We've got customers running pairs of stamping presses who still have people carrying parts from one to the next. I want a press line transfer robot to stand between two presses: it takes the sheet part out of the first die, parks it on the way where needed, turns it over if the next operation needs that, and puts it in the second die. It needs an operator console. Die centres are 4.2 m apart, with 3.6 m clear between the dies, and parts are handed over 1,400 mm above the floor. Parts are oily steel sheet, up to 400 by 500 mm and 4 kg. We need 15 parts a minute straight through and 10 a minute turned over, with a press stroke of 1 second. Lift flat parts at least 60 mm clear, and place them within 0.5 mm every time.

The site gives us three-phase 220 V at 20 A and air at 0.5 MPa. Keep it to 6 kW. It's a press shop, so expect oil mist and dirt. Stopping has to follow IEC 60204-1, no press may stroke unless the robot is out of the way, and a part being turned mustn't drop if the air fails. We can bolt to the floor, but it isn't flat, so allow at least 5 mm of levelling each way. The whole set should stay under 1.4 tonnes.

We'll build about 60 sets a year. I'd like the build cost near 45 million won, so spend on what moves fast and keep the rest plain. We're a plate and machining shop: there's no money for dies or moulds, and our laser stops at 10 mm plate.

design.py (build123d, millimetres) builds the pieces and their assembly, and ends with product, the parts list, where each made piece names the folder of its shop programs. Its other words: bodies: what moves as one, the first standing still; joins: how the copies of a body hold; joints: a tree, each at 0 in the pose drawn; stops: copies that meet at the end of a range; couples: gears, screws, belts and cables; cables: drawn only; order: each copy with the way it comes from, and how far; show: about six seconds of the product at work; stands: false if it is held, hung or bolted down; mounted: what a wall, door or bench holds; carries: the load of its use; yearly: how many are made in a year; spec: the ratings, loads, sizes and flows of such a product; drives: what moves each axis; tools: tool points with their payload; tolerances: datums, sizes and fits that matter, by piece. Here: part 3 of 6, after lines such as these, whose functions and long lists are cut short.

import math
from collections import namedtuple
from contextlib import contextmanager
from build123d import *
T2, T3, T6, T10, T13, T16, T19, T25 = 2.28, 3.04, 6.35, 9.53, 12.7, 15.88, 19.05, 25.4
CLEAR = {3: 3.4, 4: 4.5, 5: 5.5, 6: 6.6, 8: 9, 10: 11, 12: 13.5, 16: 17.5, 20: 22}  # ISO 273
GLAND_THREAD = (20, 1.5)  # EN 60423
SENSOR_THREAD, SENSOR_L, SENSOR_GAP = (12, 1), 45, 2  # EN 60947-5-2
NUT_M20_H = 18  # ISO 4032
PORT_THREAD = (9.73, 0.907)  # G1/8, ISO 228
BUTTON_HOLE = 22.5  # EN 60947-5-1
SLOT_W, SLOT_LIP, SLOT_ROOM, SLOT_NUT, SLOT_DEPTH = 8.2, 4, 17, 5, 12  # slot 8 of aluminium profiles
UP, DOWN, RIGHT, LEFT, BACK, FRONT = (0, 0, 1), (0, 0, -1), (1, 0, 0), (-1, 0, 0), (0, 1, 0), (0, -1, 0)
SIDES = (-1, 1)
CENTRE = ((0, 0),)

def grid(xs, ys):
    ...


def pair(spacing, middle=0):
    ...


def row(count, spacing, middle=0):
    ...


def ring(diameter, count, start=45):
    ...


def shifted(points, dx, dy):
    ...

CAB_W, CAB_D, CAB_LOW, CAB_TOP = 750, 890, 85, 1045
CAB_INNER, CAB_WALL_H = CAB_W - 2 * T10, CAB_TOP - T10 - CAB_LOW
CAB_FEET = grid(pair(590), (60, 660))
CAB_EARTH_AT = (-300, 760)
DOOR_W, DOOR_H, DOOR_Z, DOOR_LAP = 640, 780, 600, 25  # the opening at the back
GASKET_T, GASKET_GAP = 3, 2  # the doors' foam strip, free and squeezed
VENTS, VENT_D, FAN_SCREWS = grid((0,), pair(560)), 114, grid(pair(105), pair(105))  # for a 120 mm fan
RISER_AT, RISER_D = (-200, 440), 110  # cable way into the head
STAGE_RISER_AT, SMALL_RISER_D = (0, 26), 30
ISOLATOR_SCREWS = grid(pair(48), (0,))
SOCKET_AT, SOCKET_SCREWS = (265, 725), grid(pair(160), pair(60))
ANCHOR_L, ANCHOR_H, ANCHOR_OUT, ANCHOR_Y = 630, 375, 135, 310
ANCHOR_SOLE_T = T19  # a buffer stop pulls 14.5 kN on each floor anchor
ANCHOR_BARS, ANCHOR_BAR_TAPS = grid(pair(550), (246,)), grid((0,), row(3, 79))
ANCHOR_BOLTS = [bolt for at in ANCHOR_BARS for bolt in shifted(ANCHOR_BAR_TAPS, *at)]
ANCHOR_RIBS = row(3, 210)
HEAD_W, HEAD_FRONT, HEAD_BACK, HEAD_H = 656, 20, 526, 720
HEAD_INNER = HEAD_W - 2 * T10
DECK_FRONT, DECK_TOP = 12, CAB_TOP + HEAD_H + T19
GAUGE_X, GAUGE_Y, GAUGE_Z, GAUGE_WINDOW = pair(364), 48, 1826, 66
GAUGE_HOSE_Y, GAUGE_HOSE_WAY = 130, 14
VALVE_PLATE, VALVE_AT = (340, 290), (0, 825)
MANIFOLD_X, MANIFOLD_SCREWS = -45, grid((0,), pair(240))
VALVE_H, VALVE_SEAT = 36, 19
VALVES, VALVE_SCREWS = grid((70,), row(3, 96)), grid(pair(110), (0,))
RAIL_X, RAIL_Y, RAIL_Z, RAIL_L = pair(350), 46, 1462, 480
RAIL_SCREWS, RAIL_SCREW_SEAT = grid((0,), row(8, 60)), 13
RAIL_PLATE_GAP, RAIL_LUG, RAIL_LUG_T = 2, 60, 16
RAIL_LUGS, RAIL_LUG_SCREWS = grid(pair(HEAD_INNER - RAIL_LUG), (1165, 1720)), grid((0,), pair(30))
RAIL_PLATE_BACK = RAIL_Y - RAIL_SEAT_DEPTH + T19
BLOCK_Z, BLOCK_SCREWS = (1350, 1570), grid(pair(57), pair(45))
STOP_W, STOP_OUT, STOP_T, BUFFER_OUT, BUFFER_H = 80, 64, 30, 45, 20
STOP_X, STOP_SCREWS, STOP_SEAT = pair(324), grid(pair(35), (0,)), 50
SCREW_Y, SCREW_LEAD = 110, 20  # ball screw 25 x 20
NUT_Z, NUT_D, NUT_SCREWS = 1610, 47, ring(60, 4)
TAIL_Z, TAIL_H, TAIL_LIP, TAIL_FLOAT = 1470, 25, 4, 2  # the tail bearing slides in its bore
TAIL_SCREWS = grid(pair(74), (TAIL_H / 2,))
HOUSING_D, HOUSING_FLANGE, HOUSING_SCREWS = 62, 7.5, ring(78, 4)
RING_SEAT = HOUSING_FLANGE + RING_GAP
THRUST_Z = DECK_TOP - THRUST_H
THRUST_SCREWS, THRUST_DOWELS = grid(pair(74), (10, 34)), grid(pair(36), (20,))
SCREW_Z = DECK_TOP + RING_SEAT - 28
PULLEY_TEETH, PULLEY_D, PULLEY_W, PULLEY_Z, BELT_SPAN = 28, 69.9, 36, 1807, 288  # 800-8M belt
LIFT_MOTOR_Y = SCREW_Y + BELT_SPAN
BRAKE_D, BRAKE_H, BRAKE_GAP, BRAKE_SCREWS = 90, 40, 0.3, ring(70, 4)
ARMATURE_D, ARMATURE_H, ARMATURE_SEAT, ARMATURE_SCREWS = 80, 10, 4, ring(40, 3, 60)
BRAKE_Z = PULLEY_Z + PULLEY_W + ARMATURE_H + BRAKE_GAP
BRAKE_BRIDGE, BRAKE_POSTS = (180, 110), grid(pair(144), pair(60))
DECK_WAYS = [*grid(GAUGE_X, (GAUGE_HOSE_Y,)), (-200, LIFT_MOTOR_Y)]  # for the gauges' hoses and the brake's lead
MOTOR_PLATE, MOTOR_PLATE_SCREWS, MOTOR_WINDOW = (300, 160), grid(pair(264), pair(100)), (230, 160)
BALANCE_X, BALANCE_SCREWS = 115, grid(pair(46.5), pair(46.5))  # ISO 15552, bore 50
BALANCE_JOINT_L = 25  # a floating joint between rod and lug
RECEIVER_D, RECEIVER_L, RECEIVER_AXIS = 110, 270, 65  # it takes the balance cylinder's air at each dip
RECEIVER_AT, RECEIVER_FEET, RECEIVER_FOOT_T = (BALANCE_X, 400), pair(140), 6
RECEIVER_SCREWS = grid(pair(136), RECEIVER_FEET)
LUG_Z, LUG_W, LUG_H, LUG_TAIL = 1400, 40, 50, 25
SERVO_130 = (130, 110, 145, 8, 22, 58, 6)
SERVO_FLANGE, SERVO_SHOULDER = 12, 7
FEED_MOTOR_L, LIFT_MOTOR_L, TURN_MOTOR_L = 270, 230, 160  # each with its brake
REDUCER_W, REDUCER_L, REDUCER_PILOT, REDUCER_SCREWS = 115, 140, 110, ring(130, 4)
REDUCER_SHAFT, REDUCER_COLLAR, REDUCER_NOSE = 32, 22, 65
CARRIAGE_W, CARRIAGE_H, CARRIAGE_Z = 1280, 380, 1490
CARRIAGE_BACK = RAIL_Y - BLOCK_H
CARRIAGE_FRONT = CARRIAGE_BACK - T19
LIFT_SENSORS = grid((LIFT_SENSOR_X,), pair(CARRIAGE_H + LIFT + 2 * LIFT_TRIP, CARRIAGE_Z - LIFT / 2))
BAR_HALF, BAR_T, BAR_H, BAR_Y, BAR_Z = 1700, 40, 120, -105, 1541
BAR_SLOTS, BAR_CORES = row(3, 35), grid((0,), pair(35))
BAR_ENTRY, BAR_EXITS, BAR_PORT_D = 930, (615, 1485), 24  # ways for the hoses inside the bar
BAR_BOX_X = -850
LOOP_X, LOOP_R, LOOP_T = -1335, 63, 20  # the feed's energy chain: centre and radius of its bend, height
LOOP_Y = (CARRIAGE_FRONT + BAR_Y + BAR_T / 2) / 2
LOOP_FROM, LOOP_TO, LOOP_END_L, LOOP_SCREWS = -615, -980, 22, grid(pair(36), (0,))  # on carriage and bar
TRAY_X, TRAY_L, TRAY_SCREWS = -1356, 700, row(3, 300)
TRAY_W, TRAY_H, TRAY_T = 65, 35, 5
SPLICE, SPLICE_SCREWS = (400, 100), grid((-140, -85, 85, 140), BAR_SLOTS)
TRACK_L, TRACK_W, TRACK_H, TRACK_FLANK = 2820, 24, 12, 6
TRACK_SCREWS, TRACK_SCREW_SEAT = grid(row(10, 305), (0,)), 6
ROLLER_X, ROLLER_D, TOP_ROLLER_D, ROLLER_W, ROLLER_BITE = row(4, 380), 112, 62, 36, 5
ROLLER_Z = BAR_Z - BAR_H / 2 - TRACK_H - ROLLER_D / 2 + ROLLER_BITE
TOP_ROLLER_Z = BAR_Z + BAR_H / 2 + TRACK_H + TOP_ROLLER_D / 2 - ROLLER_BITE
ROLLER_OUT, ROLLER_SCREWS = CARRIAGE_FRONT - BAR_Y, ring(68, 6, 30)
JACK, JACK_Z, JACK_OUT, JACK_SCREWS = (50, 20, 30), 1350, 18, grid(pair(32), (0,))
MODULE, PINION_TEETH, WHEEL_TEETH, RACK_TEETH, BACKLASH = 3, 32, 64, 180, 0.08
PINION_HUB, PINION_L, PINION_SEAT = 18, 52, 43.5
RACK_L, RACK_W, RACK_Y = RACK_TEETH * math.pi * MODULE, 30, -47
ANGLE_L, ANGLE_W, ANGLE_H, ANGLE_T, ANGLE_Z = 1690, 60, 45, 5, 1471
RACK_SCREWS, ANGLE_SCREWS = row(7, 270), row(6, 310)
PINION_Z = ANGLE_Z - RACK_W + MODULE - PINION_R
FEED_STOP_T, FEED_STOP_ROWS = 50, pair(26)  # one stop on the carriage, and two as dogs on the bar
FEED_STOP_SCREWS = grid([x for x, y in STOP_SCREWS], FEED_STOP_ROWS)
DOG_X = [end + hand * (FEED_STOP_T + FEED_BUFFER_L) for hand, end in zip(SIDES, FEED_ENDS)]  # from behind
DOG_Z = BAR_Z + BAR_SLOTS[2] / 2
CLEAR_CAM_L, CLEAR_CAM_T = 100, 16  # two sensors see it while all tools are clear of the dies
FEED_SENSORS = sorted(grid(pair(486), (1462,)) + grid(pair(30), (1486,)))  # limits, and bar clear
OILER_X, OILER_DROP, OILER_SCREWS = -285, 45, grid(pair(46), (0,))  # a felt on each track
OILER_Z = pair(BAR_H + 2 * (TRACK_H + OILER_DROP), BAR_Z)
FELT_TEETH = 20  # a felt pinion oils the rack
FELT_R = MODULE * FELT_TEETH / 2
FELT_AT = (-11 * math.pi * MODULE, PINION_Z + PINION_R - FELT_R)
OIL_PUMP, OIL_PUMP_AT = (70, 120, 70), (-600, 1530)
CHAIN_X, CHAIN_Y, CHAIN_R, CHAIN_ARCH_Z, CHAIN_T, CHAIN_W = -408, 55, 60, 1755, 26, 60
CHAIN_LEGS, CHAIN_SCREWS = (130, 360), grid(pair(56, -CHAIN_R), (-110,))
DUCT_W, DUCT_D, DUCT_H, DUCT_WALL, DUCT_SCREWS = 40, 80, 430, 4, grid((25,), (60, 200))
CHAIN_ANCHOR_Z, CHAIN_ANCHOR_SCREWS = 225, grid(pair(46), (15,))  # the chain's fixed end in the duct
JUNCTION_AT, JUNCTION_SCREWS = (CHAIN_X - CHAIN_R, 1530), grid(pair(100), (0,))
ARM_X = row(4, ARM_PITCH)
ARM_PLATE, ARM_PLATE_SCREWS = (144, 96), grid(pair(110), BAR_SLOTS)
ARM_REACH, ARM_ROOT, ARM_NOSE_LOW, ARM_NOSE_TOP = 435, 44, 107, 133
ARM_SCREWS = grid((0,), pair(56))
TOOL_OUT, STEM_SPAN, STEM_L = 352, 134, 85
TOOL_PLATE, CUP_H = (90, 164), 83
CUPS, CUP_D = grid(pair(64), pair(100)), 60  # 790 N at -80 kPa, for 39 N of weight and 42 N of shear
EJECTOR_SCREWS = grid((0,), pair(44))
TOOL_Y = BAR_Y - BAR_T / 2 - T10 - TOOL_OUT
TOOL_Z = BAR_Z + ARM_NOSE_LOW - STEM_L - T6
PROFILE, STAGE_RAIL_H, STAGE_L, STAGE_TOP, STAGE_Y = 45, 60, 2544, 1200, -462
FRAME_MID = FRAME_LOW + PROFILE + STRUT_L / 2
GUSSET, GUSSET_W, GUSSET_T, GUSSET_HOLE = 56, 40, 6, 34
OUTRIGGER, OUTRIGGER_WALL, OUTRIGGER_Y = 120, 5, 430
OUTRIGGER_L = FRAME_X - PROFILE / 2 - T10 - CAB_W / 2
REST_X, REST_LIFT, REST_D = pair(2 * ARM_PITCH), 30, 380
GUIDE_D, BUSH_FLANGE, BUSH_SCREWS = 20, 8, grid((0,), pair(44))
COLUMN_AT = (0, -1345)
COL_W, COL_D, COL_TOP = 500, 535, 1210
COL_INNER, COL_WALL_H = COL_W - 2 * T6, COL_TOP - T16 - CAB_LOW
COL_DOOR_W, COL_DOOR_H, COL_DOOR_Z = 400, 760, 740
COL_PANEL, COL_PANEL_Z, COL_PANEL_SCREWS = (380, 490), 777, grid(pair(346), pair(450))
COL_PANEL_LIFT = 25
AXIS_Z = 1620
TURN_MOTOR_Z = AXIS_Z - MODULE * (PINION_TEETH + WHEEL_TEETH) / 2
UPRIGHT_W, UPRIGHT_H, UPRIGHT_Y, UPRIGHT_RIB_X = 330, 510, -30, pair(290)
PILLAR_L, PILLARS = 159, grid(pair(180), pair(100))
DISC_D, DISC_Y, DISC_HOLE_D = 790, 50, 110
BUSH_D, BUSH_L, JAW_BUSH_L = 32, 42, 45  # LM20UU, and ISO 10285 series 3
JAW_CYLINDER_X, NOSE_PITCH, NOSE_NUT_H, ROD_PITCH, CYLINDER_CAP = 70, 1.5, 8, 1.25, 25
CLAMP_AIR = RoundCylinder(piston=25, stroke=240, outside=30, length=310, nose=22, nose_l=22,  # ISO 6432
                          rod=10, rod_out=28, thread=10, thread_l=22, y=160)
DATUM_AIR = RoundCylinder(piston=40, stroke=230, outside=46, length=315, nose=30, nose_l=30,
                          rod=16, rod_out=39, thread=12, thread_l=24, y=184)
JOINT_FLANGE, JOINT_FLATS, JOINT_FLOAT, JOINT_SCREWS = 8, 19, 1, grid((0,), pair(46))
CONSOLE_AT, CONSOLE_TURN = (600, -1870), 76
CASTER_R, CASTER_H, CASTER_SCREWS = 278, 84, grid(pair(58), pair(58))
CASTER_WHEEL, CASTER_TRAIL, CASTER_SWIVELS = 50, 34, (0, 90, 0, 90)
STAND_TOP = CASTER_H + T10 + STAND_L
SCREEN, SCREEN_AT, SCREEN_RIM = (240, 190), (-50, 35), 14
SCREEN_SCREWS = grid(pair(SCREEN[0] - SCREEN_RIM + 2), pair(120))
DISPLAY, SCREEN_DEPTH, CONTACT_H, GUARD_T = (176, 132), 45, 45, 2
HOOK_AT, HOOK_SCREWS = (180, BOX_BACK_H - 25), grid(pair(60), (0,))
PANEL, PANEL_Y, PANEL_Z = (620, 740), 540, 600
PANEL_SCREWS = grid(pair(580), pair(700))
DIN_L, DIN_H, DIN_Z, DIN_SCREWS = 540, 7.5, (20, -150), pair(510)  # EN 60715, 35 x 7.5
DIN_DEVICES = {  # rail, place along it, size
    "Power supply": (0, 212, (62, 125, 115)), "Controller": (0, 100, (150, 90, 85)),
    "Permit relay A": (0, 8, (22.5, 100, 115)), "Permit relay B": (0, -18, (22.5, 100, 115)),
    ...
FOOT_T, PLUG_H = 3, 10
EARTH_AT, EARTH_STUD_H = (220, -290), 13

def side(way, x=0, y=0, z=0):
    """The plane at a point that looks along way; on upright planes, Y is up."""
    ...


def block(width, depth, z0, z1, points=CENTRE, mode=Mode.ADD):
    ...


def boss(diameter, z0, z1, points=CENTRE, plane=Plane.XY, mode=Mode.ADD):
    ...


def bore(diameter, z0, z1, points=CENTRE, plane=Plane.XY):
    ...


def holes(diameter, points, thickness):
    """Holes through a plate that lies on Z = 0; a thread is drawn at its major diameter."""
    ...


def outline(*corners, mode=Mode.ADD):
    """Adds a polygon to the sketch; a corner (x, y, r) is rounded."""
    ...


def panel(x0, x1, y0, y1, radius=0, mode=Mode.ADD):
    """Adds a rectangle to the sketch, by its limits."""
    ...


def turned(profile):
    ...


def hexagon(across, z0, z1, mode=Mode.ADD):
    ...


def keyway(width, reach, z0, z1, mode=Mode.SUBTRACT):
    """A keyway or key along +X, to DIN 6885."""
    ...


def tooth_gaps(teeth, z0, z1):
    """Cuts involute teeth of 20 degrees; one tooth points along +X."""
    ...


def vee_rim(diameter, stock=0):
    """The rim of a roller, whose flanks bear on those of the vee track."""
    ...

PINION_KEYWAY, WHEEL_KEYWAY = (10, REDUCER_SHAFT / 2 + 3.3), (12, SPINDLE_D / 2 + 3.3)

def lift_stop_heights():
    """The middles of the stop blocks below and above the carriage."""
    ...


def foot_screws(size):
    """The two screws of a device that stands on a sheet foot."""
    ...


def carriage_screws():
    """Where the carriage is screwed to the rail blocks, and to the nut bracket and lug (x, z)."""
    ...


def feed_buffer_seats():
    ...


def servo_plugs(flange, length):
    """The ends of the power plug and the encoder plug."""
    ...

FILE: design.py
def make_servo_stator(flange, length):
    """The shaft points along Z from the flange at Z = 0."""
    square, pilot, circle, screw, shaft = flange[:5]
    with BuildPart() as stator:
        block(square, square, 40 - length, 0)
        fillet(stator.edges().filter_by(Axis.Z), 6)
        block(0.4 * square, 0.4 * square, -length, -SERVO_FLANGE, grid(pair(square), pair(square)), Mode.SUBTRACT)
        boss(0.8 * square, -length, 40 - length)
        boss(pilot, 0, 5)
        for (x, y, z), plug in zip(servo_plugs(flange, length), (0.28 * square, 0.22 * square)):
            boss(plug, 0, -x, [(0, z)], side(LEFT))
        bore(square / 2 + 1, 50 - length, -20)
        bore(shaft + 0.06, 10 - length, 5)
        bore(CLEAR[screw], -SERVO_FLANGE, 0, ring(circle, 4))
    return stator.part


def make_servo_rotor(flange, length):
    square, shaft, out, key = flange[0], *flange[4:]
    with BuildPart() as rotor:
        boss(shaft, 11 - length, out)
        boss(shaft + 6, 5.1, SERVO_SHOULDER)
        boss(square / 2, 50.1 - length, -20.1)
        keyway(key, shaft / 2 + 2.5, 10, out - 1, Mode.ADD)
        bore(8, out - 19, out)
    return rotor.part


def make_reducer_case(flange):
    """The output points along Z from the flange at Z = 0."""
    square, pilot, circle, screw = flange[:4]
    with BuildPart() as case:
        block(REDUCER_W, REDUCER_W, -16, 0)
        block(max(square, 90), max(square, 90), -REDUCER_L, 40 - REDUCER_L)
        fillet(case.edges().filter_by(Axis.Z), 6)
        boss(REDUCER_W - 3, 40 - REDUCER_L, -16)
        boss(REDUCER_PILOT - 0.03, 0, 12)
        bore(40.06, -20, 12)
        bore(86, -70, -20)
        bore(45.06, -REDUCER_L, -70)
        bore(pilot + 0.04, -REDUCER_L, 6 - REDUCER_L)
        bore(8, -16, 0, REDUCER_SCREWS)
        bore(screw, -REDUCER_L, 20 - REDUCER_L, ring(circle, 4))
    return case.part


def make_reducer_output():
    with BuildPart() as output:
        boss(84, -69.9, -20.1)
        boss(40, -21, REDUCER_COLLAR)
        boss(REDUCER_SHAFT, 0, REDUCER_NOSE)
        keyway(PINION_KEYWAY[0], REDUCER_SHAFT / 2 + 3, REDUCER_COLLAR + 3, REDUCER_NOSE - 2, Mode.ADD)
        bore(12, REDUCER_NOSE - 28, REDUCER_NOSE)
    return output.part


def make_reducer_input(flange):
    shaft, out, key = flange[4:]
    with BuildPart() as hub:
        boss(45, SERVO_SHOULDER - REDUCER_L, -70)
        bore(shaft, -REDUCER_L, out + 1 - REDUCER_L)
        keyway(key, shaft / 2 + 2.8, -REDUCER_L, out + 1 - REDUCER_L)
    return hub.part


def make_vee_track():
    half, tip = TRACK_W / 2, TRACK_W / 2 - TRACK_FLANK
    with BuildPart() as track:
        with BuildSketch(side(RIGHT)):
            outline((-half, 0), (half, 0), (half, TRACK_H - TRACK_FLANK), (tip, TRACK_H), (-tip, TRACK_H),
                    (-half, TRACK_H - TRACK_FLANK))
        extrude(amount=TRACK_L / 2, both=True)
        holes(CLEAR[5], TRACK_SCREWS, TRACK_H)
        bore(9.5, TRACK_SCREW_SEAT, TRACK_H, TRACK_SCREWS)
    return track.part


def make_top_roller_stud():
    with BuildPart() as stud:
        boss(20, -31, 0)
        hexagon(30, 0, 14)
        boss(28, 14, ROLLER_OUT - ROLLER_W / 2 - 0.05)
        boss(20, 14, ROLLER_OUT + ROLLER_W / 2)
        boss(28, ROLLER_OUT + ROLLER_W / 2 - 2.95, ROLLER_OUT + ROLLER_W / 2 + 1)
    return stud.part


def make_top_roller():
    face = ROLLER_W / 2
    with BuildPart() as roller:
        turned([(20.06, -face), *vee_rim(TOP_ROLLER_D), (40, face), (40, face - 3), (20.06, face - 3)])
    return roller.part


def make_oiler_case():
    """It stands on the carriage, and holds its felt toward +Y."""
    with BuildPart() as case:
        block(60, 20, 0, 6)
        block(30, 20, 0, ROLLER_OUT + 16)
        block(30, OILER_DROP - 8, *pair(32, ROLLER_OUT), [(0, OILER_DROP / 2 - 4)])
        holes(CLEAR[5], OILER_SCREWS, 6)
    return case.part


def make_oiler_felt():
    tip, floor = TRACK_W / 2 - TRACK_FLANK, OILER_DROP + 0.3  # it presses on the track's flanks
    half = [(floor, tip), (floor + 5, tip + 5), (floor + 5, 14), (OILER_DROP - 8, 14)]
    with BuildPart() as felt:
        with BuildSketch(side(RIGHT, z=ROLLER_OUT)):
            outline(*half, *[(y, -z) for y, z in half[::-1]])
        extrude(amount=13, both=True)
    return felt.part


def make_felt_axle():
    near, far = pair(RACK_W, CARRIAGE_FRONT - RACK_Y)
    with BuildPart() as axle:
        boss(8, -T19, 0)
        hexagon(17, 0, near)
        boss(12, near, far)
        boss(18, far, far + 2)
    return axle.part


def make_felt_pinion():
    faces = pair(RACK_W - 0.4)
    with BuildPart() as felt:
        boss(2 * (FELT_R + MODULE), *faces)
        bore(12.2, *faces)
        tooth_gaps(FELT_TEETH, *faces)
    return felt.part


def make_chain_end():
    """An end bracket of the feed's energy chain, which grips hose and lead."""
    out = CARRIAGE_FRONT - LOOP_Y
    with BuildPart() as bracket:
        block(50, LOOP_T + 4, 0, 6)
        block(LOOP_END_L, LOOP_T + 4, 0, out + 18)
        block(LOOP_END_L, 10, *pair(22, out), mode=Mode.SUBTRACT)
        holes(CLEAR[5], LOOP_SCREWS, 6)
    return bracket.part


def make_chain_anchor():
    top = DUCT_H - CHAIN_ANCHOR_Z
    with BuildPart() as anchor:
        block(DUCT_W - 2 * DUCT_WALL, CHAIN_W + 4, 0, top)
        block(CHAIN_T + 1, CHAIN_W + 1, 30, top, mode=Mode.SUBTRACT)
        block(12, 24, 0, top, mode=Mode.SUBTRACT)
        bore(5, 0, DUCT_W, CHAIN_ANCHOR_SCREWS, side(LEFT))
    return anchor.part


def make_cable_chain():
    short, long = CHAIN_LEGS
    with BuildPart() as chain:
        for thick, wide, mode in ((CHAIN_T, CHAIN_W, Mode.ADD), (CHAIN_T - 8, CHAIN_W - 10, Mode.SUBTRACT)):
            with BuildSketch(side(FRONT)):
                for radius, how in ((CHAIN_R + thick / 2, Mode.ADD), (CHAIN_R - thick / 2, Mode.SUBTRACT)):
                    with Locations((0, -long / 2)):
                        SlotCenterToCenter(long, 2 * radius, rotation=90, mode=how)
                panel(-2 * CHAIN_R, 0, -2 * long, -short, mode=Mode.SUBTRACT)
                panel(0, 2 * CHAIN_R, -2 * long, -long, mode=Mode.SUBTRACT)
            extrude(amount=wide / 2, both=True, mode=mode)
        with BuildSketch(side(FRONT)):
            with PolarLocations(CHAIN_R, 7, 0, 210):
                Rectangle(2 * CHAIN_T, 8)
            with Locations(*grid((CHAIN_R,), range(-30, -long, -30)), *grid((-CHAIN_R,), (-30, -60))):
                Rectangle(2 * CHAIN_T, 8)
        extrude(amount=CHAIN_W / 2 - 8, both=True, mode=Mode.SUBTRACT)
        gap = CHAIN_Y - CHAIN_W / 2 - CARRIAGE_BACK
        block(76, gap, -short, 40 - short, [(-CHAIN_R, -(CHAIN_W + gap) / 2)])
        bore(CLEAR[5], 0, CHAIN_Y, CHAIN_SCREWS, side(FRONT))
    return chain.part


# ---- Bought air parts -------------------------------------------------------------------------------------
def make_square_barrel(square, length, stroke, piston, rod_d, screw, screws):
    with BuildPart() as barrel:
        block(square, square, 0, length)
        fillet(barrel.edges().filter_by(Axis.Z), 5)
        bore(piston, *pair(stroke + 20, length / 2))
        bore(rod_d + 0.06, length / 2, length)
        bore(screw, 0, 16, screws)
    return barrel.part


def air_ports(cylinder):
    return (CYLINDER_CAP / 2, cylinder.length - CYLINDER_CAP / 2)


def make_round_barrel(cylinder):
    """Its nose thread points along -Z, and its ports along Y."""
    skin, ports = cylinder.outside / 2, grid((0,), air_ports(cylinder))
    with BuildPart() as barrel:
        boss(cylinder.outside, 0, cylinder.length)
        boss(cylinder.nose, -cylinder.nose_l, cylinder.length + cylinder.nose_l)
        bore(cylinder.piston, CYLINDER_CAP, CYLINDER_CAP + cylinder.stroke + 20)
        bore(cylinder.rod + 0.06, -cylinder.nose_l, CYLINDER_CAP)
        bore(cylinder.rod + 3, 8, cylinder.length - 8)
        bore(4, 0, skin, ports, side(BACK))
        bore(PORT_THREAD[0], skin - 7.5, skin, ports, side(BACK))
    return barrel.part


def make_round_piston(cylinder):
    """Z = 0 is the root of the thread on the rod's end."""
    length = cylinder.rod_out + cylinder.stroke + CYLINDER_CAP
    with BuildPart() as plunger:
        boss(cylinder.thread, 0, cylinder.thread_l)
        boss(cylinder.rod, -length, 0)
        boss(cylinder.piston - 0.06, -length - 20, -length)
    return plunger.part


def make_check_valve():
    with BuildPart() as valve:
        boss(PORT_THREAD[0], -6, 0)
        hexagon(14, 0, 6)
        boss(18, 6, 28)
        boss(12, 28, 36)
    return valve.part


def make_cylinder_switch(cylinder):
    with BuildPart() as switch:
        boss(cylinder.outside + 2, -5, 5)
        block(9, 10, -12, 12, [(0, cylinder.outside / 2 + 4)])
        bore(cylinder.outside, -12, 12)
    return switch.part


def make_piston_rod(piston, rod_d, length, screw, depth):
    """Z = 0 is the rod's end, which is tapped."""
    with BuildPart() as plunger:
        boss(rod_d, -length, 0)
        boss(piston - 0.06, -length - 20, -length)
        bore(screw, -depth, 0)
    return plunger.part


def make_balance_joint():
    """It stands on the rod's end."""
    with BuildPart() as joint:
        boss(10, -12, 0)
        hexagon(17, 0, 6)
        boss(32, 6, BALANCE_JOINT_L - 6)
        hexagon(27, BALANCE_JOINT_L - 6, BALANCE_JOINT_L)
        bore(10, BALANCE_JOINT_L - 13, BALANCE_JOINT_L)
    return joint.part


def make_rod_joint(cylinder):
    """Its flange lies on Z = 0, and its socket for the piston rod reaches through the carrier."""
    with BuildPart() as joint:
        with BuildSketch():
            SlotOverall(58, 32, rotation=90)
        extrude(amount=JOINT_FLANGE)
        boss(24, 0, 22)
        hexagon(JOINT_FLATS, -T19, 0)
        bore(cylinder.thread, -T19, 2)
        holes(CLEAR[5], JOINT_SCREWS, JOINT_FLANGE)
    return joint.part


def make_air_receiver():
    """It lies along Y on two feet, with a port at each end."""
    axis = side(FRONT, z=RECEIVER_AXIS)
    with BuildPart() as receiver:
        boss(RECEIVER_D, *pair(RECEIVER_L - 24), plane=axis)
        fillet(receiver.edges().filter_by(GeomType.CIRCLE), 30)
        boss(26, *pair(RECEIVER_L), plane=axis)
        block(156, 24, 0, RECEIVER_FOOT_T, grid((0,), RECEIVER_FEET))
        block(70, RECEIVER_FOOT_T, 0, RECEIVER_AXIS, grid((0,), RECEIVER_FEET))
        holes(CLEAR[5], RECEIVER_SCREWS, RECEIVER_FOOT_T)
    return receiver.part

def make_ball_bush():
    with BuildPart() as bush:
        with BuildSketch():
            SlotOverall(56, 33, rotation=90)
        extrude(amount=BUSH_FLANGE)
        boss(BUSH_D, 0, BUSH_L)
        bore(GUIDE_D + 0.04, 0, BUSH_L)
        holes(CLEAR[5], BUSH_SCREWS, BUSH_FLANGE)
    return bush.part


def make_suction_cup():
    with BuildPart() as cup:
        turned([(CUP_D - 4, -CUP_H), (CUP_D, -CUP_H), (36, 8 - CUP_H), (CUP_D - 6, 14 - CUP_H), (24, 22 - CUP_H),
                (24, 30 - CUP_H), (14, 30 - CUP_H), (14, 0), (8, 0), (8, 12), (4, 12), (4, 4 - CUP_H),
                (40, 4 - CUP_H)])
    return cup.part


def make_ejector():
    with BuildPart() as ejector:
        block(22, 56, 0, 5)
        block(22, 32, 0, 38)
        boss(14, 38, 52)
        holes(CLEAR[4], EJECTOR_SCREWS, 5)
    return ejector.part


def make_valve():
    with BuildPart() as valve:
        block(150, 86, 0, VALVE_H)
        chamfer(valve.edges().group_by(Axis.Z)[-1], 3)
        holes(CLEAR[5], VALVE_SCREWS, VALVE_H)
        bore(11, VALVE_SEAT, VALVE_H, VALVE_SCREWS)
    return valve.part


def make_manifold():
    with BuildPart() as manifold:
        block(70, 286, 0, VALVE_H + 4)
        holes(CLEAR[5], MANIFOLD_SCREWS, VALVE_H)
        bore(11, VALVE_SEAT, VALVE_H + 4, MANIFOLD_SCREWS)
    return manifold.part


def make_filter_regulator():
    with BuildPart() as unit:
        boss(GLAND_THREAD[0], -14, 0)
        boss(28, 0, 20)
        block(54, 50, 20, 74)
        boss(42, -105, 0, [(0, -47)], Plane((0, 0, 0), RIGHT, BACK))
        boss(32, 0, 70, [(0, -47)], Plane((0, 0, 0), RIGHT, BACK))
    return unit.part


def make_gauge():
    with BuildPart() as gauge:
        turned([(0, -14), (12, -14), (12, 0), (60, 0), (60, 28), (54, 28), (54, 25), (0, 25)])
    return gauge.part


# ---- Bought electrical parts ------------------------------------------------------------------------------
def make_footed_device(size, fins=0):
    width, height, depth = size
    with BuildPart() as device:
        block(width, height + 36, 0, FOOT_T)
        block(width, height, 0, depth)
        if fins:
            block(4, height, 8, 36, grid(row(fins, 8), (0,)), Mode.SUBTRACT)
        holes(CLEAR[5], foot_screws(size), FOOT_T)
    return device.part


def make_servo_drive(size):
    width, height, depth = size
    with BuildPart() as drive:
        add(make_footed_device(size, width // 10))
        block(16, 34, depth, depth + PLUG_H, grid(pair(width / 2), row(3, 50)))
    return drive.part


def make_din_rail():
    with BuildPart() as rail:
        block(DIN_L, 27, 0, DIN_H)
        block(DIN_L, 35, DIN_H - 1, DIN_H)
        block(DIN_L, 25, 1, DIN_H, mode=Mode.SUBTRACT)
        holes(CLEAR[5], grid(DIN_SCREWS, (0,)), 1)
    return rail.part


def make_din_device(name):
    width, height, depth = DIN_DEVICES[name][2]
    with BuildPart() as device:
        block(width, height, 3, 0.7 * depth)
        block(width, height / 2, 3, depth)
        block(width, 35, DIN_H - 1, DIN_H, mode=Mode.SUBTRACT)
        block(width, 34, 0, DIN_H, mode=Mode.SUBTRACT)
        block(width, 2, 0, 22, grid((0,), pair(41)), Mode.SUBTRACT)
        block(width, 2, DIN_H, 22, grid((0,), pair(33)), Mode.SUBTRACT)
        bore(5, 0.7 * depth - 3, depth, grid(row(int(width // 14), 13), pair(0.8 * height)))
    return device.part


def make_fan():
    with BuildPart() as fan:
        block(120, 120, 0, 38)
        bore(VENT_D, 0, 38)
        block(118, 8, 0, 4)
        boss(48, 0, 34)
        holes(CLEAR[4], FAN_SCREWS, 38)
    return fan.part


def make_vent_filter():
    with BuildPart() as grille:
        block(150, 150, 0, 20)
        block(88, 6, 12, 20, grid((0,), row(11, 12)), Mode.SUBTRACT)
        holes(VENT_D, CENTRE, 2)
        holes(CLEAR[4], FAN_SCREWS, FOOT_T)
        bore(10, FOOT_T, 20, FAN_SCREWS)
    return grille.part


def make_isolator():
    """It stands behind the wall, and its shaft passes through along Z."""
    with BuildPart() as switch:
        block(64, 64, -70, 0)
        block(6, 6, 0, 30)
        bore(5, -14, 0, ISOLATOR_SCREWS)
    return switch.part


def make_isolator_knob():
    with BuildPart() as knob:
        boss(34, 0, 22)
        block(50, 14, 22, 40)
        block(6, 6, 0, 22, mode=Mode.SUBTRACT)
    return knob.part


def make_press_socket():
    with BuildPart() as socket:
        block(180, 84, 0, 6)
        block(140, 76, 6, 60)
        fillet(socket.edges().filter_by(Axis.Z), 6)
        holes(CLEAR[5], SOCKET_SCREWS, 6)
    return socket.part


def make_junction_box():
    with BuildPart() as box:
        block(116, 40, 0, 6)
        block(84, 50, 0, 60)
        holes(CLEAR[5], JUNCTION_SCREWS, 6)
    return box.part


def make_gland():
    with BuildPart() as gland:
        boss(GLAND_THREAD[0], -12, 0)
        hexagon(24, 0, 6)
        boss(23, 6, 26)
        bore(13, -12, 12)
        bore(10, 12, 26)
    return gland.part


def make_grommet(hole, length):
    with BuildPart() as grommet:
        boss(hole + 0.08, -length, 0)
        boss(hole + 4, 0, 1.5)
        bore(hole - 2, -length, 1.5)
    return grommet.part


def make_earth_stud():
    with BuildPart() as stud:
        boss(5, -6, EARTH_STUD_H)
        hexagon(8, 0, 4)
        boss(11, 4, 6)
        hexagon(8, 6, 10)
    return stud.part


def make_sensor():
    """Z = 0 is its sensing face."""
    with BuildPart() as sensor:
        boss(SENSOR_THREAD[0], -SENSOR_L, 0)
    return sensor.part


def make_screen_case():
    with BuildPart() as case:
        block(*SCREEN, 0, 8)
        chamfer(case.edges().group_by(Axis.Z)[-1], 2)
        block(*[size - 2 * SCREEN_RIM for size in SCREEN], -SCREEN_DEPTH, 0)
        block(*[size + 3 for size in DISPLAY], 5, 8, mode=Mode.SUBTRACT)
        holes(4, SCREEN_SCREWS, 6.5)
    return case.part


def make_screen_glass():
    with BuildPart() as glass:
        block(*DISPLAY, 5, 7)
    return glass.part


def make_button(head, height):
    with BuildPart() as button:
        turned([(0, -16), (22, -16), (22, 0), (29, 0), (29, height - 10), (head, height - 8), (head, height - 3),
                (head - 6, height), (0, height)])
    return button.part


def make_contact_block():
    with BuildPart() as contacts:
        block(30, 40, 0, CONTACT_H)
        bore(22, 0, 18)
    return contacts.part


def make_stop_guard():
    with BuildPart() as guard:
        turned([(BUTTON_HOLE, 0), (68, 0), (76, 46), (70, 46), (63, GUARD_T), (BUTTON_HOLE, GUARD_T)])
        block(36, 80, 26, 46, mode=Mode.SUBTRACT)
    return guard.part


def make_cable_cleat():
    """It is screwed to the console's back, and reaches over its top edge."""
    with BuildPart() as cleat:
        block(90, 56, 0, 6, [(0, 16)])
        block(90, 10, 6, 30, [(0, 24)])
        block(24, 26, 0, 30, grid(pair(66), (42,)))
        holes(CLEAR[5], HOOK_SCREWS, 6)
    return cleat.part


def make_caster_frame():
    """Its plate lies under Z = 0, and its wheel trails along -X."""
    with BuildPart() as frame:
        block(73, 73, -8, 0)
        fillet(frame.edges().filter_by(Axis.Z), 6)
        boss(56, -16, -8)
        with BuildSketch(side(DOWN, z=-16)):
            outline((-48, -24, 8), (42, -38, 32), (42, 38, 32), (-48, 24, 8))
        extrude(amount=CASTER_H - 22)
        block(56, 27, -CASTER_H, -28, [(-CASTER_TRAIL, 0)], Mode.SUBTRACT)
        boss(8, -20, 20, [(-CASTER_TRAIL, CASTER_WHEEL / 2 - CASTER_H)], side(FRONT))
        bore(54, -48, -34, [(20, 0)])
        boss(12, -48, -34, [(20, 0)])
        bore(CLEAR[6], -8, 0, CASTER_SCREWS)
    return frame.part


# ---- Assembly: where each copy sits, which body carries it, and when it goes on ---------------------------
# Screws and nuts on the carriage, bar, shafts and disc go in with medium thread-locker; it is no join here
PLACES, BODIES, JOINS, ORDER = {}, {"frame": []}, [], []
BENCHES = [ORDER]
FLIP = Rot(180, 0, 0)


def facing(way, x=0, y=0, z=0):
    return side(way, x, y, z).location


def on(place, points, height=0):
    return [place * Pos(x, y, height) for x, y in points]


def under(place, points, height=0):
    return [at * FLIP for at in on(place, points, height)]


def point(place, x=0, y=0, z=0):
    return [round(value, 4) + 0 for value in (place * Pos(x, y, z)).position]


def heading(place, way=UP):
    return [round(value, 6) + 0 for value in (place * Pos(*way)).position - place.position]


def copies(piece, places, body="frame"):
    """Gives copies of a piece their places and their body, and returns their names."""
    places = [places] if isinstance(places, Location) else places
    known = PLACES.setdefault(piece, [])
    names = [f"{piece}-{len(known) + k + 1}" for k in range(len(places))]
    known += places
    BODIES.setdefault(body, []).extend(names)
    return names


def step(names, way, travel=100):
    """way is the side that the copies come from, or a list of straight moves from their place outward."""
    if isinstance(way[0], tuple):
        BENCHES[-1].append({"put": names, "path": way})
    else:
        BENCHES[-1].append({"put": names, "from": way, "travel": travel})
    return names


def put(piece, places, body="frame", way=None, travel=100, then=()):
    """Adds copies and their steps. Without a way, each comes along its own Z; then: the rest of its way out."""
    places = [places] if isinstance(places, Location) else places
    names, batches = copies(piece, places, body), {}
    for name, place in zip(names, places):
        batches.setdefault(tuple(way or heading(place)), []).append(name)
    for direction, batch in batches.items():
        step(batch, [tuple(travel * v for v in direction), *then] if then else direction, travel)
    return names


def screw(size, length, places, body="frame", kind="Cap screw"):
    return put(f"{kind} M{size}x{length}", places, body, travel=length + 2)


def through_door(piece, places, travel, door):
    """Adds copies that come in by the middle of a door."""
    names = []
    for place in places:
        x, y, z = door.position - (place * Pos(0, 0, travel)).position
        names += put(piece, place, travel=travel, then=[(x, 0, z), (0, y + 100, 0)])
    return names


def join(how, first, *others):
    JOINS.extend([first, other, how] for other in others)


def clinch(sheet, size, places, then=()):
    join("press", sheet, *put(f"Clinch nut M{size}", places, travel=10, then=then))


@contextmanager
def aside(name, way, travel=100):
    """The steps inside are done on a bench, and the whole then goes on."""
    BENCHES.append([])
    yield
    steps = BENCHES.pop()
    BENCHES[-1].append({"group": name, "steps": steps})
    step([f"@{name}"], way, travel)


def bearing(size, place, inner_body, outer_body, way=None, travel=150):
    rings = copies(f"Bearing {size} inner", place, inner_body) + copies(f"Bearing {size} outer", place, outer_body)
    return step(rings, way or heading(place), travel)


def profile_with_nuts(piece, place, size, nuts, body, way, travel=100):
    """Slides into a profile those of the slot nuts that belong to it, and puts it on."""
    width, height, length = size
    with aside(f"{piece} {len(PLACES.get(piece, [])) + 1} with nuts", way, travel):
        profile, = put(piece, place, body)
        names = []
        for nut, places in nuts.items():
            local = [(place.inverse() * at * Pos(0, 0, -SLOT_LIP)).position for at in places]
            inside = [at for at, p in zip(places, local) if abs(p.X) < width / 2 and abs(p.Y) < height / 2
                      and 0 < p.Z < length]
            names += copies(nut, inside, body)
        step(names, heading(place), length + 20)
    return profile


def fit_feet(places):
    """Each foot runs in a weld nut, and is turned and locked from outside."""
    for place in places:
        with aside(f"foot {len(PLACES.get('Levelling foot', [])) + 1}", DOWN, 60):
            put("Levelling foot", place)
            put("Nut M20", place * Pos(0, 0, CAB_LOW - NUT_M20_H))


def gear_unit(axis, place, flange, length, body, output_body, travel):
    """A reducer with its servo, screwed to the back of a plate."""
    circle, size = flange[2:4]
    motor, rotor_body = place * Pos(0, 0, -REDUCER_L) * MOTOR_TURN[axis], f"{axis.lower()} rotor"
    with aside(f"{axis} drive", heading(place, DOWN), travel):
        unit = copies(f"{axis} reducer case", place, body)
        unit += copies(f"{axis} reducer input", place * MOTOR_TURN[axis], rotor_body)
        step(unit + copies(f"{axis} reducer output", place * PINION_TURN[axis], output_body), heading(place))
        servo = copies(f"{axis} stator", motor, body) + copies(f"{axis} rotor", motor, rotor_body)
        step(servo, heading(place, DOWN))
        screw(size, 25, under(motor, ring(circle, 4), -SERVO_FLANGE), body)
    screw(8, 30, on(place, REDUCER_SCREWS, T19), body)


def fit_pinion(axis, reducer, body):
    place = reducer * PINION_TURN[axis] * Pos(0, 0, REDUCER_COLLAR)
    put("Pinion", place, body, travel=60)
    put("Washer M12", on(place, CENTRE, PINION_SEAT), body, travel=20)
    screw(12, 25, on(place, CENTRE, PINION_SEAT + 4), body)


RAIL_PLATE = facing(FRONT, y=RAIL_PLATE_BACK)
CARRIAGE = facing(FRONT, y=CARRIAGE_BACK)
FEED_REDUCER = CARRIAGE * Pos(0, PINION_Z)
LIFT_MOTOR = Pos(0, LIFT_MOTOR_Y, DECK_TOP)
RECEIVER = Pos(*RECEIVER_AT, CAB_TOP)
BAR_FRONT, BAR_BACK = facing(FRONT, 0, BAR_Y - BAR_T / 2, BAR_Z), facing(BACK, 0, BAR_Y + BAR_T / 2, BAR_Z)
TOOLS = [Pos(x, TOOL_Y, TOOL_Z) for x in ARM_X]
RESTS = {"left rest": Pos(REST_X[0], STAGE_Y, STAGE_TOP), "right rest": Pos(REST_X[1], STAGE_Y, STAGE_TOP)}
VALVE_WALL = facing(FRONT, VALVE_AT[0], 0, VALVE_AT[1])
RIGHT_WALL = facing(RIGHT, CAB_INNER / 2)
PANEL_FACE = facing(BACK, 0, PANEL_Y + T3, PANEL_Z)
DOOR = facing(BACK, 0, CAB_D + GASKET_GAP, DOOR_Z)
JUNCTION = facing(BACK, JUNCTION_AT[0], CARRIAGE_BACK, JUNCTION_AT[1])
OIL_PUMP_FACE = facing(BACK, OIL_PUMP_AT[0], CARRIAGE_BACK, OIL_PUMP_AT[1])
FELT_PINION = facing(FRONT, FELT_AT[0], RACK_Y, FELT_AT[1])
COLUMN = Pos(*COLUMN_AT)
COL_DOOR = COLUMN * facing(BACK, 0, GASKET_GAP, COL_DOOR_Z)
COL_PANEL_FACE = COLUMN * facing(LEFT, COL_INNER / 2 - COL_PANEL_LIFT - T3, -COL_D / 2, COL_PANEL_Z)
SPINDLE_AT = COLUMN * facing(FRONT, 0, UPRIGHT_Y, AXIS_Z)
TURN_REDUCER = COLUMN * facing(BACK, 0, UPRIGHT_Y - PILLAR_L, TURN_MOTOR_Z) * Pos(0, 0, -T19)
DISC = COLUMN * facing(BACK, 0, DISC_Y, AXIS_Z)
JAW_HEAD = COLUMN * Pos(0, DISC_Y + T10, AXIS_Z)
JAWS = {"upper jaw": JAW_HEAD, "lower jaw": JAW_HEAD * Rot(0, 180, 0)}
JAW_DRIVES = {"upper jaw": ("Jaw", CLAMP_AIR), "lower jaw": ("Datum", DATUM_AIR)}
CONSOLE = Pos(*CONSOLE_AT) * Rot(0, 0, CONSOLE_TURN)
CONSOLE_BOX = CONSOLE * Pos(0, 0, STAND_TOP + T6)
MOTOR_TURN = {"Feed": Rot(0, 0, 0), "Turnover": Rot(0, 0, 180)}
PINION_TURN = {"Feed": Rot(0, 0, 0), "Turnover": Rot(0, 0, 180 / PINION_TEETH)}


def weld_pedestal():
    anchors = [Pos(hand * CAB_W / 2, ANCHOR_Y) * Rot(0, 0, 90 * hand) for hand in SIDES]
    with aside("pedestal", UP, 150):
        floor, = put("Cabinet floor", Pos(0, 0, CAB_LOW))
        join("weld", floor, *put("Weld nut M20", on(Pos(), CAB_FEET, CAB_LOW + T10)))
        left, = put("Cabinet left", facing(RIGHT, -CAB_W / 2, 0, CAB_LOW), way=LEFT)
        right, = put("Cabinet right", RIGHT_WALL * Pos(0, CAB_LOW))
        bars = put("Panel bar", [facing(BACK, 0, PANEL_Y - T6, PANEL_Z + z) for x, z in PANEL_SCREWS if x > 0],
                   travel=400)
        for wall, anchor in zip((left, right), anchors):
            join("weld", wall, *put("Anchor bar", under(anchor * facing(FRONT), ANCHOR_BARS, -T10)))
        front, = put("Cabinet front", facing(FRONT, 0, T6, CAB_LOW))
        back, = put("Cabinet back", facing(BACK, 0, CAB_D - T6, CAB_LOW))
        top, = put("Cabinet top", Pos(0, 0, CAB_TOP - T10))
        cheeks = put("Head left", facing(RIGHT, -HEAD_W / 2, 0, CAB_TOP), way=LEFT)
        cheeks += put("Head right", facing(RIGHT, HEAD_INNER / 2, 0, CAB_TOP))
        for cheek, lugs in zip(cheeks, (RAIL_LUGS[:2], RAIL_LUGS[2:])):
            join("weld", cheek, *put("Rail lug", on(RAIL_PLATE, lugs, -RAIL_LUG_T)))
        deck, = put("Deck", Pos(0, 0, DECK_TOP - T19))
        dials, = put("Gauge plate", facing(FRONT, 0, GAUGE_Y, DECK_TOP), way=UP)
        join("weld", deck, *cheeks, dials)  # MAG fillets
        join("weld", top, *cheeks)
        for hand, way, wall in zip(SIDES, (LEFT, RIGHT), (left, right)):
            root = facing(way, hand * CAB_W / 2, OUTRIGGER_Y, FRAME_MID)
            tube, = put("Outrigger", root)
            join("weld", wall, floor, front, back, top, tube, *bars)
            join("weld", tube, *put("Outrigger plate", root * Pos(0, 0, OUTRIGGER_L)))
        fit_feet(on(Pos(), CAB_FEET))
    through_door("Earth stud", on(Pos(), [CAB_EARTH_AT], CAB_LOW + T10), 40, DOOR)
    for size, ways in ((RISER_D, [RISER_AT]), (SMALL_RISER_D, [STAGE_RISER_AT, (CHAIN_X + CHAIN_R, CHAIN_Y)])):
        join("press", top, *through_door(f"Grommet {size}", under(Pos(), ways, CAB_TOP - T10), 20, DOOR))
    join("press", deck, *put(f"Grommet {GAUGE_HOSE_WAY}", on(Pos(), DECK_WAYS, DECK_TOP)))
    for hand, anchor in zip(SIDES, anchors):
        wall = anchor * facing(FRONT)
        with aside(f"anchor bracket {hand:+}", heading(wall)):
            sole, = put("Anchor sole", anchor)
            back, = put("Anchor back", wall * Pos(0, ANCHOR_SOLE_T), way=UP)
            ribs = put("Anchor rib", [anchor * facing(LEFT, x + T10 / 2, -T10, ANCHOR_SOLE_T) for x in ANCHOR_RIBS],
                       way=heading(wall), travel=150)
            join("weld", sole, back, *ribs)
            join("weld", back, *ribs)
        put("Washer M16", on(wall, ANCHOR_BOLTS, T10))
        screw(16, 40, on(wall, ANCHOR_BOLTS, T10 + 3), kind="Hex bolt")


def fit_lift():
    put("Rail plate", RAIL_PLATE * Pos(0, CAB_TOP))  # a lug that stands back is shimmed; no shim is drawn
    screw(10, 35, [at for lug in on(RAIL_PLATE, RAIL_LUGS, T19) for at in on(lug, RAIL_LUG_SCREWS)])
    for x in RAIL_X:
        rail = facing(FRONT, x, RAIL_Y, RAIL_Z)
        put("Lift rail", rail)
        screw(6, 25, on(rail, RAIL_SCREWS, RAIL_SCREW_SEAT))
        for z in BLOCK_Z[::-1]:
            put("Rail block", facing(FRONT, x, RAIL_Y, z), "carriage",
                [(0, 0, RAIL_Z - RAIL_L / 2 - z - 50), (0, -100, 0)])
    put("Sensor", on(CARRIAGE, LIFT_SENSORS, -SENSOR_GAP))
    put("Locknut M12", on(RAIL_PLATE, LIFT_SENSORS, T19))
    nut, housing = Pos(0, SCREW_Y, NUT_Z), Pos(0, SCREW_Y, DECK_TOP)
    with aside("ball screw", [(0, 0, -85), (0, 600, 0)]):
        shaft, = put("Ball screw", Pos(0, SCREW_Y, SCREW_Z), "lift screw")
        put("Ball nut", nut, "carriage", travel=300)
        put("Nut bracket", nut, "carriage", travel=300)
        screw(6, 25, under(nut, NUT_SCREWS, -12), "carriage")
        join("press", shaft, bearing(6204, Pos(0, SCREW_Y, TAIL_Z + TAIL_LIP + TAIL_FLOAT), "lift screw", "frame",
                                     DOWN)[0])
        thrust, = put("Thrust block", Pos(0, SCREW_Y, THRUST_Z), travel=150)
        put("Screw housing", housing)
        for z in (0, 14):
            join("press", shaft, bearing(7204, Pos(0, SCREW_Y, SCREW_Z + z), "lift screw", "frame")[0])
        put("Locknut M20", on(housing, CENTRE, RING_SEAT), "lift screw")
        put("Screw ring", on(housing, CENTRE, RING_SEAT))
        screw(6, 30, on(housing, HOUSING_SCREWS, RING_SEAT + T10), kind="Button screw")  # 4 Nm, with thread-locker
        put("Tail block", Pos(0, SCREW_Y, TAIL_Z), way=DOWN)
    screw(8, 35, on(RAIL_PLATE, shifted(THRUST_SCREWS, 0, THRUST_Z) + shifted(TAIL_SCREWS, 0, TAIL_Z), T19))
    join("press", thrust, *put("Dowel 8x30", on(RAIL_PLATE, shifted(THRUST_DOWELS, 0, THRUST_Z), -14)))
    with aside("lift motor", UP, 300):
        put("Motor plate", LIFT_MOTOR)
        step(copies("Lift stator", LIFT_MOTOR) + copies("Lift rotor", LIFT_MOTOR, "lift rotor"), DOWN)
        screw(8, 25, under(LIFT_MOTOR, ring(SERVO_130[2], 4), -SERVO_FLANGE))
    put("Washer M8", on(LIFT_MOTOR, MOTOR_PLATE_SCREWS, T10))
    screw(8, 30, on(LIFT_MOTOR, MOTOR_PLATE_SCREWS, T10 + 3))
    pulleys = (("Screw pulley", SCREW_Y, "lift screw", 5, 12, 2),
               ("Motor pulley", LIFT_MOTOR_Y, "lift rotor", 8, 20, 3))
    for piece, y, body, size, length, washer in pulleys:
        place = Pos(0, y, PULLEY_Z)
        put(piece, place, body)
        put(f"Washer M{size}", on(place, CENTRE, PULLEY_W), body)
        screw(size, length, on(place, CENTRE, PULLEY_W + washer), body)
    # The belt is slipped over the pulleys with the motor slid forward
    ORDER.append({"put": copies("Belt", Pos(0, SCREW_Y + BELT_SPAN / 2, PULLEY_Z + PULLEY_W / 2)), "in_place": "wound"})
    face, bridge = Pos(0, SCREW_Y, PULLEY_Z + PULLEY_W), Pos(0, SCREW_Y, BRAKE_Z + BRAKE_H)
    put("Brake armature", face, "lift screw")
    screw(5, 16, on(face, ARMATURE_SCREWS, ARMATURE_SEAT), "lift screw")
    put("Brake post", on(Pos(0, SCREW_Y, DECK_TOP), BRAKE_POSTS))
    screw(8, 30, under(Pos(0, SCREW_Y, DECK_TOP - T19), BRAKE_POSTS))
    with aside("screw brake", UP, 150):
        put("Brake bridge", bridge)
        put("Screw brake", Pos(0, SCREW_Y, BRAKE_Z), way=DOWN)
        screw(5, 20, on(bridge, BRAKE_SCREWS, T10))
    screw(8, 20, on(bridge, BRAKE_POSTS, T10))
    balance, lug = Pos(BALANCE_X, SCREW_Y, CAB_TOP), Pos(BALANCE_X, SCREW_Y, LUG_Z)
    rod_end = lug * Pos(0, 0, -BALANCE_JOINT_L)
    step(copies("Balance barrel", balance) + copies("Balance rod", rod_end, "carriage"), BACK, 900)
    through_door("Cap screw M8x20", under(balance, BALANCE_SCREWS, -T10), 25, DOOR)
    put("Balance joint", rod_end, "carriage", travel=20, then=[(0, -200, 0)])
    put("Balance lug", lug, "carriage", FRONT, 200)
    screw(10, 60, on(lug, CENTRE, LUG_H), "carriage")
    put("Air receiver", RECEIVER, way=BACK, travel=500)
    screw(5, 16, on(RECEIVER, RECEIVER_SCREWS, RECEIVER_FOOT_T))


def fit_carriage():
    to_blocks, to_brackets = carriage_screws()
    with aside("carriage", FRONT):
        put("Carriage", CARRIAGE * Pos(0, CARRIAGE_Z), "carriage")
        put("Roller stud", on(CARRIAGE, grid(ROLLER_X, (ROLLER_Z,)), T19), "carriage")
        for k, top in enumerate(on(CARRIAGE, grid(ROLLER_X, (TOP_ROLLER_Z,)), T19), 1):
            roller = copies("Top roller", top * Pos(0, 0, ROLLER_OUT), f"top roller {k}")
            step(copies("Top roller stud", top, "carriage") + roller, FRONT)
        put("Locknut M20", under(CARRIAGE, grid(ROLLER_X, (ROLLER_Z, TOP_ROLLER_Z))), "carriage")
        stop = CARRIAGE * Pos(0, DOG_Z, T19) * Rot(0, 0, 90)
        put("Feed stop", stop, "carriage")
        screw(8, 65, on(stop, FEED_STOP_SCREWS, STOP_SEAT), "carriage")
        put("Feed buffer", [stop * seat.location for seat in feed_buffer_seats()], "carriage", travel=20)
        put("Sensor", on(CARRIAGE, FEED_SENSORS, CARRIAGE_BACK - RACK_Y - RACK_W / 2 - SENSOR_GAP), "carriage")
        put("Locknut M12", on(CARRIAGE, FEED_SENSORS, T19), "carriage")
    screw(8, 30, on(CARRIAGE, to_blocks, T19), "carriage")
    screw(8, 35, on(CARRIAGE, to_brackets, T19), "carriage")
    for k, x in enumerate(ROLLER_X, 1):
        jack, wheel, body = CARRIAGE * Pos(x, JACK_Z, T19), CARRIAGE * Pos(x, ROLLER_Z, T19 + ROLLER_OUT), f"roller {k}"
        with aside(f"jack {k}", FRONT):
            put("Jack block", jack, "carriage")
            put("Nut M8", facing(DOWN, x, CARRIAGE_FRONT - JACK_OUT, JACK_Z - JACK[1] / 2), "carriage")
            screw(8, 80, facing(DOWN, x, CARRIAGE_FRONT - JACK_OUT, ROLLER_Z - 20 - 80), "carriage", "Hex bolt")
        screw(6, 45, on(jack, JACK_SCREWS, JACK[2]), "carriage")
        with aside(body, FRONT):
            roller, = put("Roller", wheel, body)
            for z in (-14, 0):
                join("press", roller, bearing(6204, wheel * Pos(0, 0, z), "carriage", body)[1])
        put("Locknut M20", wheel * Pos(0, 0, 14), "carriage")
        put("Roller cap", wheel * Pos(0, 0, ROLLER_W / 2), body)
        screw(5, 12, on(wheel, ROLLER_SCREWS, ROLLER_W / 2 + 5), body)
    gear_unit("Feed", FEED_REDUCER, SERVO_130, FEED_MOTOR_L, "carriage", "feed pinion", 650)
    for z, hand, way in zip(lift_stop_heights(), (1, -1), (BACK, FRONT)):
        for stop in on(RAIL_PLATE, grid(STOP_X, (z,)), T19):
            with aside(f"lift stop {len(PLACES.get('Stop block', [])) + 1}", FRONT):
                put("Stop block", stop)
                put("Buffer", stop * facing(way, 0, hand * STOP_T / 2, BUFFER_OUT))
            screw(8, 65, on(stop, STOP_SCREWS, STOP_SEAT))
    put("Junction box", JUNCTION, "carriage")
    screw(5, 16, on(JUNCTION, JUNCTION_SCREWS, 6), "carriage")
    put("Oil pump", OIL_PUMP_FACE, "carriage")
    screw(5, 12, on(OIL_PUMP_FACE, foot_screws(OIL_PUMP), FOOT_T), "carriage")
    duct, chain = Pos(-(HEAD_W + DUCT_W) / 2, CHAIN_Y, CAB_TOP), Pos(CHAIN_X, CHAIN_Y, CHAIN_ARCH_Z)
    put("Chain duct", duct, way=BACK, travel=900)
    screw(5, 16, on(facing(RIGHT, -HEAD_INNER / 2, CHAIN_Y, CAB_TOP), DUCT_SCREWS))
    anchor = duct * Pos(0, 0, CHAIN_ANCHOR_Z)
    step(copies("Cable chain", chain, "carriage") + copies("Chain anchor", anchor), UP, 500)
    screw(5, 16, on(anchor * facing(LEFT, -DUCT_W / 2), CHAIN_ANCHOR_SCREWS))
    screw(5, 25, under(chain * facing(FRONT, y=-CHAIN_W / 2), CHAIN_SCREWS), "carriage")


def fit_bar():
    arms = on(BAR_FRONT, grid(ARM_X, (0,)))
    dogs = [at * Rot(0, 0, 90) for at in on(BAR_BACK, grid(DOG_X, (DOG_Z - BAR_Z,)))]
    tracks = [facing(UP, 0, BAR_Y, BAR_Z + BAR_H / 2), facing(DOWN, 0, BAR_Y, BAR_Z - BAR_H / 2)]
    angle_screws, box = grid(ANGLE_SCREWS, BAR_SLOTS[:1]), BAR_BACK * Pos(-BAR_BOX_X, BAR_SLOTS[2])
    tray_screws, backings = shifted(grid(TRAY_SCREWS, (0,)), -TRAY_X, 0), grid(DOG_X, BAR_SLOTS[:2])
    chain_ends = {"carriage": CARRIAGE * Pos(LOOP_FROM, BAR_Z + 2 * LOOP_R, T19), "bar": BAR_BACK * Pos(-LOOP_TO, 0)}
    nuts = {"Slot nut M8": on(BAR_FRONT, SPLICE_SCREWS + backings)
            + [at for arm in arms for at in on(arm, ARM_PLATE_SCREWS)]
            + on(BAR_BACK, angle_screws + tray_screws + [(x + dx, 0) for x, dx in grid(DOG_X, FEED_STOP_ROWS)]),
            "Slot nut M5": [at for track in tracks for at in on(track, TRACK_SCREWS)] + on(box, JUNCTION_SCREWS)
            + on(chain_ends["bar"], LOOP_SCREWS)}
    with aside("bar", RIGHT, 2400):
        for k, (way, roll) in enumerate(((LEFT, 0), (RIGHT, 180)), 1):
            half = facing(way, 0, BAR_Y, BAR_Z) * Rot(0, 0, roll)
            profile_with_nuts("Bar half", half, (BAR_T, BAR_H, BAR_HALF), nuts, "bar", way)
            ports = [facing(RIGHT, BAR_T / 2, 0, z) for z in BAR_EXITS] + [facing(LEFT, -BAR_T / 2, 0, BAR_ENTRY)]
            join("press", f"Bar half-{k}", *put(f"Grommet {BAR_PORT_D}", [half * port for port in ports], "bar"))
        put("Splice plate", BAR_FRONT, "bar")
        screw(8, 20, on(BAR_FRONT, SPLICE_SCREWS, T10), "bar")
        for track in tracks:
            put("Vee track", track, "bar")
            screw(5, 16, on(track, TRACK_SCREWS, TRACK_SCREW_SEAT), "bar")
        put("Rack angle", Pos(0, BAR_Y + BAR_T / 2, ANGLE_Z), "bar", BACK)
        screw(8, 16, on(BAR_BACK, angle_screws, ANGLE_T), "bar")
        rack = Pos(0, RACK_Y, ANGLE_Z)
        put("Rack", rack, "bar", DOWN)
        screw(8, 16, on(rack, [(x, 0) for x in RACK_SCREWS if x], ANGLE_T), "bar")
        put("Clear cam", on(rack, CENTRE, ANGLE_T), "bar", BACK)
        screw(8, 30, on(rack, CENTRE, ANGLE_T + CLEAR_CAM_T), "bar")
    fit_pinion("Feed", FEED_REDUCER, "feed pinion")
    axle = copies("Felt axle", CARRIAGE * Pos(*FELT_AT, T19), "carriage")
    step(axle + copies("Felt pinion", FELT_PINION, "felt pinion"), FRONT, 150)
    for z, turn in zip(OILER_Z, (0, 180)):
        oiler = CARRIAGE * Pos(OILER_X, z, T19) * Rot(0, 0, turn)
        unit = copies("Oiler case", oiler, "carriage") + copies("Oiler felt", oiler, "carriage")
        step(unit, [tuple(heading(oiler, (0, -15, 0))), (0, -150, 0)])
        screw(5, 16, on(oiler, OILER_SCREWS, 6), "carriage")
    put("Loop tray", Pos(TRAY_X, BAR_Y + (BAR_T + TRAY_W) / 2, BAR_Z - LOOP_T / 2 - TRAY_T), "bar", BACK)
    put("Cap screw M8x16", on(BAR_BACK, tray_screws, TRAY_T), "bar")
    for body, bracket in chain_ends.items():
        put("Chain end", bracket, body, UP)
        screw(5, 16, on(bracket, LOOP_SCREWS, 6), body)
    put("Junction box", box, "bar")
    screw(5, 16, on(box, JUNCTION_SCREWS, 6), "bar")
    put("Dog plate", on(BAR_FRONT, grid(DOG_X, (0,))), "bar")
    screw(8, 20, on(BAR_FRONT, backings, T10), "bar")
    for hand, way, dog in zip(SIDES, (LEFT, RIGHT), dogs):
        end = facing(way, hand * BAR_HALF, BAR_Y, BAR_Z)
        put("Bar end", end, "bar")
        screw(8, 20, on(end, BAR_CORES, T6), "bar")
        put("Feed stop", dog, "bar")
        screw(8, 60, on(dog, FEED_STOP_SCREWS[:2], STOP_SEAT), "bar")
        screw(8, 100, on(dog, FEED_STOP_SCREWS[2:], STOP_SEAT), "bar")
    for k, (root, tool) in enumerate(zip(arms, TOOLS), 1):
        stems = grid((0,), pair(STEM_SPAN))
        with aside(f"arm {k}", FRONT):
            put("Arm plate", root, "bar")
            put("Arm", facing(LEFT, *point(root, T25 / 2, 0, T10)), "bar", FRONT)
            screw(8, 25, under(root, ARM_SCREWS), "bar", "Flat screw")
        screw(8, 20, on(root, ARM_PLATE_SCREWS, T10), "bar")
        with aside(f"tool {k}", DOWN, 50):
            put("Tool plate", tool, "bar")
            put("Ejector", on(tool, CENTRE, T6), "bar")
            screw(4, 12, on(tool, EJECTOR_SCREWS, T6 + 5), "bar")
            put("Tool stem", on(tool, stems, T6), "bar")
            screw(6, 20, under(tool, stems), "bar")
            put("Suction cup", on(tool, CUPS), "bar", DOWN)
        screw(6, 40, on(tool, stems, BAR_Z + ARM_NOSE_TOP - TOOL_Z), "bar")


def corner(at, first, second):
    """A gusset whose legs run along two directions from a corner."""
    return Plane(at, x_dir=first, z_dir=second).location

def gusset_seats(gussets, height=0):
    return [at * seat for at in gussets
            for seat in (Pos(GUSSET_HOLE, 0, height), Pos(height, 0, GUSSET_HOLE) * Rot(0, 90, 0))]


def fit_gussets(gussets, way):
    put("Gusset", gussets, way=way)
    put("Cap screw M8x16", gusset_seats(gussets, GUSSET_T), travel=50, then=[tuple(100 * v for v in way)])
